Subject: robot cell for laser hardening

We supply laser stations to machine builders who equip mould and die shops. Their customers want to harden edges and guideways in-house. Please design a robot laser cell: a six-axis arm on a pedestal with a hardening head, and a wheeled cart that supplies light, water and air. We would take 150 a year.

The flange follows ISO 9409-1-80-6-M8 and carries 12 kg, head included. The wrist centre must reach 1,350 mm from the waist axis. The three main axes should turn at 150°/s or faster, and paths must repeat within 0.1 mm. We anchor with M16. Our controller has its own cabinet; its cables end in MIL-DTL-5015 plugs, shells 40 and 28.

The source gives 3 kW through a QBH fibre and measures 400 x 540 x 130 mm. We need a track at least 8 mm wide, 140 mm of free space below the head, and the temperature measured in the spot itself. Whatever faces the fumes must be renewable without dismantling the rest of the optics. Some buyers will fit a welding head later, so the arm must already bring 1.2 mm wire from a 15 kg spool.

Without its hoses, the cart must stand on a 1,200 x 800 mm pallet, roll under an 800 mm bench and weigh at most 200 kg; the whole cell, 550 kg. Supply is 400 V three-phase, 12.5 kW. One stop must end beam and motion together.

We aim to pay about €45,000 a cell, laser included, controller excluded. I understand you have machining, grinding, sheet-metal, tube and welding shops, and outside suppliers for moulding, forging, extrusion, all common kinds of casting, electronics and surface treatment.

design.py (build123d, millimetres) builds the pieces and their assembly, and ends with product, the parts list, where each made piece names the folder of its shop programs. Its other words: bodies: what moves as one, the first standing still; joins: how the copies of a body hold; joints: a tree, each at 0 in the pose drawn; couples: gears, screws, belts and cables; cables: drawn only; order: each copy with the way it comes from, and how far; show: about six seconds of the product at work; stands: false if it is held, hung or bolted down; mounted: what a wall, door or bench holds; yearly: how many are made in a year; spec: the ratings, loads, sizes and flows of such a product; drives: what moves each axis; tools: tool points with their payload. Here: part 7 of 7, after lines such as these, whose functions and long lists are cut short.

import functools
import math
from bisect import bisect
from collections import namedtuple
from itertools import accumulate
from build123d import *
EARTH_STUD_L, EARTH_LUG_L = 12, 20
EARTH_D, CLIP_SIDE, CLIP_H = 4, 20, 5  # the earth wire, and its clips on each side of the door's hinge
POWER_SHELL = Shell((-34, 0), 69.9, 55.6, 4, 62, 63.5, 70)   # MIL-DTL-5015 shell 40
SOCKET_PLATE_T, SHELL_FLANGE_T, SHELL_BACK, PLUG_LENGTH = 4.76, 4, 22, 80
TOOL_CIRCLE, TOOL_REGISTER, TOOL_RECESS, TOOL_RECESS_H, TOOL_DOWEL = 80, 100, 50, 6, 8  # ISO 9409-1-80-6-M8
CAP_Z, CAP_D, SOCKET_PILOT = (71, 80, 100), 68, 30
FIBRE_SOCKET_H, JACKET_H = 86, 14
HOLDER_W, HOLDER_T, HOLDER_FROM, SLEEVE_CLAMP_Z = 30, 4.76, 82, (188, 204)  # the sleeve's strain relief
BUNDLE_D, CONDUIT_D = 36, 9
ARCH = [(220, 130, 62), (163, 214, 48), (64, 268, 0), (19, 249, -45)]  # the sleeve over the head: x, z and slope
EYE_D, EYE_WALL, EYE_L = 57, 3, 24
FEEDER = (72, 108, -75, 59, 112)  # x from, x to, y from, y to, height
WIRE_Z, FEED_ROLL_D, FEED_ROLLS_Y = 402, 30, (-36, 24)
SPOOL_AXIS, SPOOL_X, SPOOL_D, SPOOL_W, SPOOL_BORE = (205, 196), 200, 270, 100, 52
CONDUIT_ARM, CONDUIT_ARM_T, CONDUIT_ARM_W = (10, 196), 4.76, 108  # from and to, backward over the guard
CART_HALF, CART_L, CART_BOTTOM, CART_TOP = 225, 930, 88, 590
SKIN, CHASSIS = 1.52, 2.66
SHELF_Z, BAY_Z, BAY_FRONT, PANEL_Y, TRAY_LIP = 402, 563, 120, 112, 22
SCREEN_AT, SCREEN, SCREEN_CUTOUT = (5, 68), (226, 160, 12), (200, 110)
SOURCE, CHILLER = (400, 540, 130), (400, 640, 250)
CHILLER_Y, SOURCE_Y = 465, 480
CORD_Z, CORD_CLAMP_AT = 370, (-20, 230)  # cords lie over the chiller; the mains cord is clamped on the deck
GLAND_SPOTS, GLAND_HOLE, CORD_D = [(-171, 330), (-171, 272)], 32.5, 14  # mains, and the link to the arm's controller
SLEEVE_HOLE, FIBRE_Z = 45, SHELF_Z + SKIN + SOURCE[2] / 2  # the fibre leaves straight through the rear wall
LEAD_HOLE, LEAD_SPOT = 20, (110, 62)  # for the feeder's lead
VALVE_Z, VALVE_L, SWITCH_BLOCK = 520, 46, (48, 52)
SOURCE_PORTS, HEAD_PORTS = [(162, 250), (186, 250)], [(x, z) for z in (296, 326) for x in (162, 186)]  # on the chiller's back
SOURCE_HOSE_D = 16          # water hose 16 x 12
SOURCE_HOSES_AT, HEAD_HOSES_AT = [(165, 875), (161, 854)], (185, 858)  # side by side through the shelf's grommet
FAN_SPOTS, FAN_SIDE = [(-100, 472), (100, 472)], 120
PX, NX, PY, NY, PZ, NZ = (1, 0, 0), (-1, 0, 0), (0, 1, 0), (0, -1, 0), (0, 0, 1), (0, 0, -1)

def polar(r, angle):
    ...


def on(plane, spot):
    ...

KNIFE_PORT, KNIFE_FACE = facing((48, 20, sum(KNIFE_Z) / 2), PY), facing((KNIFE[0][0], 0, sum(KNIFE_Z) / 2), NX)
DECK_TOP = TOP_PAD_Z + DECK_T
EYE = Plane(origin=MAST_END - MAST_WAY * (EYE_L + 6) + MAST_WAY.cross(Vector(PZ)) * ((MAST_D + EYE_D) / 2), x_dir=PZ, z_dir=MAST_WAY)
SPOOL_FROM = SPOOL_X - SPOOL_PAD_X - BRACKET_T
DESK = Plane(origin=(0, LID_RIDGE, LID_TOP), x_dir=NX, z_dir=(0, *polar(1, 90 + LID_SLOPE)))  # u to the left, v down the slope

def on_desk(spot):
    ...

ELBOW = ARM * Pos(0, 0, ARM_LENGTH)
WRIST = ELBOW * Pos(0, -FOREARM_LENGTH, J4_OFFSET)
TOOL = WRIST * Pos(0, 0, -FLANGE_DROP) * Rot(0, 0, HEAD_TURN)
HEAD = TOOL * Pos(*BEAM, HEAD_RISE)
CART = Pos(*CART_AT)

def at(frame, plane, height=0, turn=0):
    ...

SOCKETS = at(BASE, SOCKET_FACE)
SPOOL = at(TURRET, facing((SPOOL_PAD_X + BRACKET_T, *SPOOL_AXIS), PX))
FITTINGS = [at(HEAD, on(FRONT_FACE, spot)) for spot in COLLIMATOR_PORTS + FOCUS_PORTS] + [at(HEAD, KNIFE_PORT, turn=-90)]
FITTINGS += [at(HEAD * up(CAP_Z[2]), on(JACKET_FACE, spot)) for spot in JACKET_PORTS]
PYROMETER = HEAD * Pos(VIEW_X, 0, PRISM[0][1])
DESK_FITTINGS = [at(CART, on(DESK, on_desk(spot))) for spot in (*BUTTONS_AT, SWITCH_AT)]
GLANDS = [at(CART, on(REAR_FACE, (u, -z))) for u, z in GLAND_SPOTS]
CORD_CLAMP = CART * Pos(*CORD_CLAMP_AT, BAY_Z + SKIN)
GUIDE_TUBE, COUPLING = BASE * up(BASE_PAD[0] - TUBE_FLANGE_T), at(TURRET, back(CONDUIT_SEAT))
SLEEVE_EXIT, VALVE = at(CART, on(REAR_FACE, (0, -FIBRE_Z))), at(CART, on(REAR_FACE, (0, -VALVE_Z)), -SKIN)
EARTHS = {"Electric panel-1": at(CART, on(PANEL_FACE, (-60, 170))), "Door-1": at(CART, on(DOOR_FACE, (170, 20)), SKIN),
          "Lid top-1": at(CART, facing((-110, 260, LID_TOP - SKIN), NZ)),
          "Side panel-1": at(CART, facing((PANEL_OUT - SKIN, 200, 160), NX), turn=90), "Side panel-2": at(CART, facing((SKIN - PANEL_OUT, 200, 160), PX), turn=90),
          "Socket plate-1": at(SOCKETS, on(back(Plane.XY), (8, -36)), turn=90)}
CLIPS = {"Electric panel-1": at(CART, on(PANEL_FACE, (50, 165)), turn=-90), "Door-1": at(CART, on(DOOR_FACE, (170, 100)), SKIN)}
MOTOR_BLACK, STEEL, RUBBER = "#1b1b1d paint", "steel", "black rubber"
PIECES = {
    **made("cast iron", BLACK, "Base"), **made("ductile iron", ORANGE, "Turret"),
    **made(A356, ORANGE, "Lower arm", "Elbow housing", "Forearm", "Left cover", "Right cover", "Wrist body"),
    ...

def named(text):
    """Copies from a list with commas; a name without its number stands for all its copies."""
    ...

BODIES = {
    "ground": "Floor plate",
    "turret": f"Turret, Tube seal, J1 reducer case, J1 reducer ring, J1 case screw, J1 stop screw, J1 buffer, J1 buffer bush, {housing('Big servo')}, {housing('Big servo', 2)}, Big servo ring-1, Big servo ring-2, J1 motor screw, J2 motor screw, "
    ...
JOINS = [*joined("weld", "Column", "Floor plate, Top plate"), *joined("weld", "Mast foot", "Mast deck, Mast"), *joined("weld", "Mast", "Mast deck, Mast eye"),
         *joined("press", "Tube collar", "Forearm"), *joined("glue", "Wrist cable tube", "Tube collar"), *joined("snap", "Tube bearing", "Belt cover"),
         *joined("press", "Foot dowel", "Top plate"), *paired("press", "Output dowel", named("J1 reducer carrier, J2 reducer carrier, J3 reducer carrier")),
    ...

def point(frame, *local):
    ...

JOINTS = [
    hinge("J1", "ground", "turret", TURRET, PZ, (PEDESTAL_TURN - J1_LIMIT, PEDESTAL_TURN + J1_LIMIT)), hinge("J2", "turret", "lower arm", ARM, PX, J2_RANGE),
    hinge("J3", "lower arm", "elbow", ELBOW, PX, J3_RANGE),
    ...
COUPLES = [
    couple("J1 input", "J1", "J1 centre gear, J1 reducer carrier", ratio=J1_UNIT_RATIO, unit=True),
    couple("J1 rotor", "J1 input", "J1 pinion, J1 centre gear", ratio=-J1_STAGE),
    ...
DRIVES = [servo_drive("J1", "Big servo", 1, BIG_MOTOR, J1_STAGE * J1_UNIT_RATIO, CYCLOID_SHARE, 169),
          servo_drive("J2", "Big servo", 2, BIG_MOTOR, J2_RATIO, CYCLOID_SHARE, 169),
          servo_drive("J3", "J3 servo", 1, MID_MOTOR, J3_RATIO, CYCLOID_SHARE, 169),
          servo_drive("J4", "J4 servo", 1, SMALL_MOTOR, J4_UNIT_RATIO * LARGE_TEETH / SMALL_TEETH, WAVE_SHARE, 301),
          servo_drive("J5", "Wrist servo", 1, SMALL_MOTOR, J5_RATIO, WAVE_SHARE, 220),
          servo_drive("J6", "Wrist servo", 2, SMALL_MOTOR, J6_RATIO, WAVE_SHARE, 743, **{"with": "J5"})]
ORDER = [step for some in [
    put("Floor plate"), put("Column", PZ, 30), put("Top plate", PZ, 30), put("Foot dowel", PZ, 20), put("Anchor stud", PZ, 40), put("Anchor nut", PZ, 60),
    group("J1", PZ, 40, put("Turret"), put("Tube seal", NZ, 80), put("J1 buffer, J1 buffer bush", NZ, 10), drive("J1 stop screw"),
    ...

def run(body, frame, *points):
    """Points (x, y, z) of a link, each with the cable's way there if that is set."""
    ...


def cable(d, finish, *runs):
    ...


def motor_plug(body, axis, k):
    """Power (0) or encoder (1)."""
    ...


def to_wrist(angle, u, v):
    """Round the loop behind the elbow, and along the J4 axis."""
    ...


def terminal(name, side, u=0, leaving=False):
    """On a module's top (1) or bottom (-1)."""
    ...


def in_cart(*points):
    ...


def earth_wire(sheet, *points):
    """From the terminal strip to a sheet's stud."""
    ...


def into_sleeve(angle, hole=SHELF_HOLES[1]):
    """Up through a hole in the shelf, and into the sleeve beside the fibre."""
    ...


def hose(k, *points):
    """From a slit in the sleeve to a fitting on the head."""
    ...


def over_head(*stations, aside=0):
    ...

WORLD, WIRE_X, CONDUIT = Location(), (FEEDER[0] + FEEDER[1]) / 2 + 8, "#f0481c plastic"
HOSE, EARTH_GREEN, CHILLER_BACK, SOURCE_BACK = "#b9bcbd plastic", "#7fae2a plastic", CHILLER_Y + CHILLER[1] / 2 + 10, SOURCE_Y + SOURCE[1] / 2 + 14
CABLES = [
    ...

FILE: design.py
    cable(5, RUBBER, to_wrist(258, -3, 3), run("forearm", WRIST, (-32, 424, 20), (-70, 402, 48)), motor_plug("forearm", 5, 1)),
    cable(5, RUBBER, to_wrist(155, 3, -3), run("forearm", WRIST, (24, 365, -6), (48, 322, 16), (73, 288, 34)), motor_plug("forearm", 6, 0)),
    cable(5, RUBBER, to_wrist(103, 3, 3), run("forearm", WRIST, (20, 375, 4), (52, 336, 18), (72, 312, 42)), motor_plug("forearm", 6, 1)),

    cable(BUNDLE_D, RUBBER, in_cart((0, CART_L - 10, FIBRE_Z, PY), (0, 1130, 290, NZ), (150, 1040, 125), (285, 935, 300), (282, 800, 455), (282, 600, 462), (284, 484, 340),
                              (286, 600, 160),
                              (290, 800, 100), (300, 950, 230), (290, 900, 440), (268, 720, 506), (268, 520, 450), (262, 520, 230), (272, 720, 130), (246, 950, 70),
                              (0, 1060, 24), (-300, 1040, 22)),
          run("ground", WORLD, (120, 600, 22), (-140, 420, 26), (-200, 150, 60), (-215, -80, 190), (-262, -137, 380), (-256, -150, 672)),
          run("turret", WORLD, (-246, -138, 924)), run("lower arm", WORLD, (-236, -80, 1244)),
          run("elbow", WORLD, (-240, -20, 1596), (-215, -50, 1840), (-160, -100, 2030), (-106, -130, 2200), (-50, -184, 2345)),
          run("elbow", at(ELBOW, EYE), (0, 0, -8, PZ), (0, 0, EYE_L + 8, PZ)),
          run("elbow", WORLD, (140, -455, 2250), (165, -538, 2070), (192, -595, 1852), (200, -645, 1653), (200, -715, 1530)),
          run("forearm", WORLD, (200, -812, 1482), (200, -905, 1560), (200, -970, 1670)), over_head(0, 1, 2, 3),
          run("tool", HEAD, (0, 0, SLEEVE_CLAMP_Z[1], NZ), (0, 0, CAP_Z[2] + FIBRE_SOCKET_H, NZ))),
    # One circuit cools the fibre socket and then the collimator block, the other the focus block.
    hose(5, (10, -22, 250), (-12, -38, 190)), hose(0, (2, -14, 250), (-32, -36, 180), (-34, -46, 100)),
    cable(6, HOSE, run("tool", FITTINGS[6], (0, 13, 8, PY)), run("tool", HEAD, (32, -46, 140, PX), (51, -52, 120, NZ), (32, -50, 82)), run("tool", FITTINGS[1], (0, 13, 8, NY))),
    hose(2, (-4, -6, 250), (-44, -26, 170), (-58, -42, 60), (-56, -46, -70)),
    hose(3, (34, -24, 232), (56, -36, 150), (62, -42, 50), (54, -44, -70)), hose(4, (36, 20, 235), (62, 34, 130), (70, 34, 20), (78, 32, -30), (90, 34, -130), (96, 30, -220, NZ)),
    cable(5, RUBBER, run("tool", HEAD, (ARCH[1][0], 0, ARCH[1][1]), (172, 0, 196)), run("tool", PYROMETER, (36, 0, 158, NX))),

    # Hardening takes no wire: the conduit is tied off at the head, ready for a welding head's nozzle, and the feeder stays switched off.
    cable(CONDUIT_D, CONDUIT, run("elbow", ELBOW, (WIRE_X, FEEDER[2] - 16, WIRE_Z, NY)),
          run("elbow", WORLD, (135, -356, 1923), (185, -447, 1769), (215, -498, 1596), (235, -582, 1487), (240, -737, 1433)),
          run("forearm", WORLD, (240, -859, 1480), (235, -923, 1585), (224, -972, 1670)), over_head(0, 1, 2, aside=(BUNDLE_D + CONDUIT_D) / 2)),
    cable(CONDUIT_D, CONDUIT, run("turret", COUPLING, (0, 0, 20, PZ)), run("turret", WORLD, (250, 540, 1066), (268, 655, 1025), (310, 751, 864), (350, 784, 635)),
          run("ground", WORLD, (420, 740, 200), (470, 500, 8), (480, 150, 250), (420, -84, 627)),
          run("turret", WORLD, (340, -190, 800), (300, -205, 963), (230, -136, 1124)), run("elbow", WORLD, (180, -14, 1439), (130, 78, 1715), (110, 32, 1884)),
          run("elbow", ELBOW, (WIRE_X, FEEDER[3] + 22, WIRE_Z, NY))),
    cable(1.2, "copper", run("turret", SPOOL, (*polar(SPOOL_D / 2 - 7, -30), SPOOL_FROM + SPOOL_W / 2)), run("turret", COUPLING, (0, 0, -CONDUIT_ARM_T - 9))),
    cable(6, RUBBER, terminal("Laser control", -1, 50, True), in_cart((116, 70, 150), (*LEAD_SPOT, 86, NZ), (90, 110, 66), (-10, 330, 60), (-200, 460, 20)),
          run("ground", WORLD, (420, 140, 40), (350, 60, 420)),
          run("turret", WORLD, (290, -10, 690), (285, -110, 900), (250, -170, 1090), (222, -248, 1240)),
          run("elbow", WORLD, (215, -266, 1480), (205, -240, 1650), (172, -108, 1750), (135, -72, 1835), (80, -62, 1900)),
          run("elbow", ELBOW, (50, 52, DECK_TOP + 40, NY))),

    # The leads to the lid lie in loops, so that it can be lifted off and set aside.
    cable(CORD_D, RUBBER, in_cart((-171, 1290, 7, NY), (-171, 1120, 150)), run("ground", GLANDS[0], (0, 0, 45, NZ), (0, 0, -26, NZ)),
          in_cart((-160, 795, CORD_Z, NY), (-16, 210, CORD_Z, NY), (-14, 104, CORD_Z - 4, NY), (-2, 52, 418, PZ), (-2, 56, 555, PZ), (-8, 106, 604, PY)),
          run("ground", CORD_CLAMP, (0, -8, CORD_D / 2 - 0.5, PY), (0, 8, CORD_D / 2 - 0.5, PY)), in_cart((-24, 400, 574, PY), (-92, 470, 578, NX), (-160, 400, 584, NY), (-160, 230, 650)),
          run("ground", DESK_FITTINGS[2], (0, -SWITCH_BLOCK[0] / 2, -36, PY))),
    cable(10, RUBBER, run("ground", DESK_FITTINGS[2], (0, 8, -SKIN - SWITCH_BLOCK[1], NZ)),
          in_cart((-178, 160, 600, PY), (-196, 270, 584, PY), (-152, 316, 578, PX), (-108, 270, 584, NY), (-132, 130, 604), (-150, 90, 565, NZ)), terminal("Breaker", 1)),
    cable(4, RUBBER, run("ground", DESK_FITTINGS[2], (-SWITCH_BLOCK[0] / 2, 14, -16, NX)), in_cart((-92, 74, 640), (-10, 70, 600), (16, 68, 564, NZ), (70, 90, 540, PX)),
          terminal("Safety relay", 1, -6)),
    cable(10, RUBBER, terminal("Breaker", -1, 0, True), in_cart((-95, 80, 383, PX)), terminal("Contactor", -1)),
    cable(10, RUBBER, terminal("Contactor", 1, 0, True), in_cart((-56, 42, 550, NY), (-66, 2, 508, NZ), (-85, 22, 410)), terminal("Terminal strip", 1, 10)),
    cable(8, RUBBER, terminal("Terminal strip", -1, -40, True), in_cart((-150, 86, 222, NZ), (-150, 114, 192, PY), (-150, CHILLER_Y - CHILLER[1] / 2, 192, PY))),
    cable(10, RUBBER, terminal("Terminal strip", 1, 44, True),
          in_cart((-40, 80, 354), (-2, 114, CORD_Z + 3, PY), (0, 135, CORD_Z + 3, PY), (8, 172, 408, PZ), (8, SOURCE_Y - SOURCE[1] / 2, 446, PY))),
    cable(6, RUBBER, terminal("Breaker", -1, 16, True), in_cart((-80, 50, 392), (10, 56, 384)), terminal("Power supply", -1, -10)),
    cable(5, RUBBER, terminal("Power supply", -1, 16, True), terminal("Laser control", 1, 0)),
    cable(5, RUBBER, terminal("Power supply", 1, 16, True), in_cart((103, 76, 553, PX)), terminal("Safety relay", 1)),
    cable(5, RUBBER, terminal("Safety relay", -1, 0, True), in_cart((95, 44, 385), (5, 40, 392)), terminal("Contactor", -1, 16)),
    cable(6, RUBBER, terminal("Laser control", 1, -40, True), in_cart((22, 50, 392), (12, 8, 460, PZ), (12, 50, 570), (8, 108, 625)),
          run("ground", at(CART, on(DESK, on_desk(SCREEN_AT))), (0, 0, -30, PZ))),
    *(cable(4, RUBBER, run("ground", at(CART, on(DESK, on_desk(SCREEN_AT))), (-80, 40 * k, -30, NZ)), in_cart((130, 120 - 55 * k, 608, PX)),
            run("ground", DESK_FITTINGS[k], (0, 0, -40, PZ))) for k in (0, 1)),
    cable(5, RUBBER, terminal("Laser control", 1, -60, True), in_cart((14, 118, CORD_Z + 5, PY), (-10, 170, 404, PZ), (-10, SOURCE_Y - SOURCE[1] / 2, 436, PY))),
    *(cable(4, RUBBER, terminal("Laser control", 1, -66 - 6 * k, True),
            in_cart((4 - 6 * k, 118, CORD_Z - 4, PY), (24 - 6 * k, 790, CORD_Z, PY), (12 - 24 * k, 856, 405, PZ), (0.6 * u, 876, 430), (0.6 * u, CART_L - 25, z - 56, PY)))
            for k, (u, z) in enumerate(FAN_SPOTS)),
    cable(CORD_D, RUBBER, terminal("Link terminal", 1, -4, True),
          in_cart((128, 66, 362, NX), (60, 58, CORD_Z - 4, NX), (14, 112, CORD_Z, PY), (6, 210, CORD_Z, PY), (-130, 640, CORD_Z, PY), (-184, 780, CORD_Z, PY)),
          run("ground", GLANDS[1], (0, 0, -22, PZ), (0, 0, 45, PZ)), in_cart((-140, 1100, 130), (-90, 1250, 7, PY))),
    cable(6, RUBBER, terminal("Link terminal", 1, 12, True), terminal("Safety relay", -1, 7)),
    cable(6, RUBBER, terminal("Link terminal", -1, 0, True), in_cart((174, 94, 212, NZ), (154, 96, 190, NX)), terminal("Laser control", -1, 66)),
    cable(4, RUBBER, terminal("Laser control", -1, -70, True),
          in_cart((-70, 70, 150), (-136, 90, 180), (-136, 114, 180, PY), (-136, CHILLER_Y - CHILLER[1] / 2, 180, PY))),
    earth_wire("Electric panel-1", terminal("Terminal strip", -1, 50, True)),
    earth_wire("Door-1", terminal("Terminal strip", -1, 40, True), in_cart((-40, 84, 196)),
               run("ground", CLIPS["Electric panel-1"], (0, -5, CLIP_H, PY), (0, 5, CLIP_H, PY)),
               in_cart((140, 92, 150), (168, 52, 122), (128, 14, 128), (138, -4, 180)), run("door", CLIPS["Door-1"], (0, 5, CLIP_H, NY), (0, -5, CLIP_H, NY))),
    earth_wire("Lid top-1", terminal("Terminal strip", 1, -50, True), in_cart((-186, 80, 420), (-184, 78, 510), (-166, 80, 564), (-196, 150, 620), (-190, 330, 640),
                                                                                      (-130, 390, 660), (-66, 320, 670), (-62, 210, 684), (-86, 186, 692))),
    earth_wire("Side panel-1", terminal("Terminal strip", -1, 20, True),
               in_cart((-122, 84, 204), (-134, 114, 204, PY), (-110, 131, 204, PX), (190, 131, 170, PX), (226, 150, 160))),
    earth_wire("Side panel-2", terminal("Terminal strip", -1, -50, True), in_cart((-164, 92, 204), (-165, 114, 180, PY), (-195, 131, 170, NX), (-226, 150, 160))),
    cable(EARTH_D, EARTH_GREEN, run("ground", SOCKETS, (POWER_SHELL.at[0], 18, SOCKET_PLATE_T - SHELL_BACK, NZ), (-48, 28, -46), (-54, 36, -20)),
          run("ground", EARTHS["Socket plate-1"], (0, EARTH_LUG_L, 3.5, NY))),

    cable(12, "#e0b020 plastic", in_cart((0, SOURCE_BACK, FIBRE_Z, PY), (0, CART_L - 10, FIBRE_Z, PY))),
    *(cable(SOURCE_HOSE_D, HOSE, in_cart((x, CHILLER_BACK, z, PY), (*rise, 320), (*spot, SHELF_Z), (port, SOURCE_BACK, FIBRE_Z - 20, NY)))
      for (x, z), rise, spot, port in zip(SOURCE_PORTS, ((163, 886), (168, 867)), SOURCE_HOSES_AT, (100, 140))),
    *(cable(6, HOSE, in_cart((x, CHILLER_BACK, z, PY)), into_sleeve(angle, HEAD_HOSES_AT)) for (x, z), angle in zip(HEAD_PORTS, (260, 305, 145, 35))),
    cable(5, RUBBER, terminal("Laser control", 1, -78, True), in_cart((-8, 118, CORD_Z - 5, PY), (30, 790, CORD_Z, PY)), into_sleeve(200)),
    cable(4, RUBBER, terminal("Laser control", 1, -82, True),
          in_cart((-16, 118, CORD_Z + 6, PY), (10, 790, CORD_Z + 4, PY), (14, 834, SHELF_Z, PZ), (34, 860, 490), (15, 900, VALVE_Z, NX))),

    cable(6, HOSE, run("ground", VALVE, (0, 0, -VALVE_L, NZ)),
          in_cart((0, 858, (VALVE_Z + FIBRE_Z + 11) / 2, NZ), (0, 890, FIBRE_Z + 11, PY), (0, CART_L - 10, FIBRE_Z + 11, PY))),
    cable(8, "#2f6fc0 plastic", in_cart((-110, 1280, 4, NY), (-70, 1090, 250), (-30, 1030, 470)), run("ground", VALVE, (0, 0, 16, NZ)))]


product = {
    "name": "Robot laser cell", "yearly": 150, "pieces": PIECES, "bodies": {name: named(text) for name, text in BODIES.items()}, "joins": JOINS, "joints": JOINTS,
    "couples": COUPLES, "drives": DRIVES,
    "tools": [{"on": "Tool flange-1", "at": point(TOOL, 0, 0, 0), "payload_kg": 12}], "cables": CABLES, "order": ORDER, "stands": False,
    "mounted": named("Floor plate, Anchor stud"),
    "show": [{"move": {"J1": -35, "J2": 22, "J3": 8, "J5": -30}, "seconds": 1.5},
             {"move": {"J1": 20, "J2": 30, "J3": -4, "J5": -26, "J6": -40, "spool": 180}, "seconds": 2, "steady": True},
             {"move": {"J1": 10, "J2": 12, "J3": -25, "J4": 100, "J5": -50, "J6": 25}, "seconds": 1.2},
             {"move": {"J1": 0, "J2": 0, "J3": 0, "J4": 0, "J5": 0, "J6": 0}, "seconds": 1.3}],
    "spec": {"grams": 473000, "volts": 400, "watts": 12500, "mates": [["Tool flange-1", f"PCD {TOOL_CIRCLE}"]],
             "flows": [{"of": "water", "bar": 3, "in": point(FITTINGS[k], 0, 11, 8), "out": point(FITTINGS[k + 1], 0, 11, 8), "bore": 2} for k in (0, 2, 5)]
             + [{"of": "air", "bar": 4, "in": point(FITTINGS[4], 0, 11, 8), "out": point(at(HEAD, KNIFE_FACE), 0, 0, -1), "bore": 1.2}],
             "loads": [{"on": "Hanger-1", "newtons": 150, "way": NZ}, {"on": "Mast eye-1", "newtons": 150, "way": NY}]}}
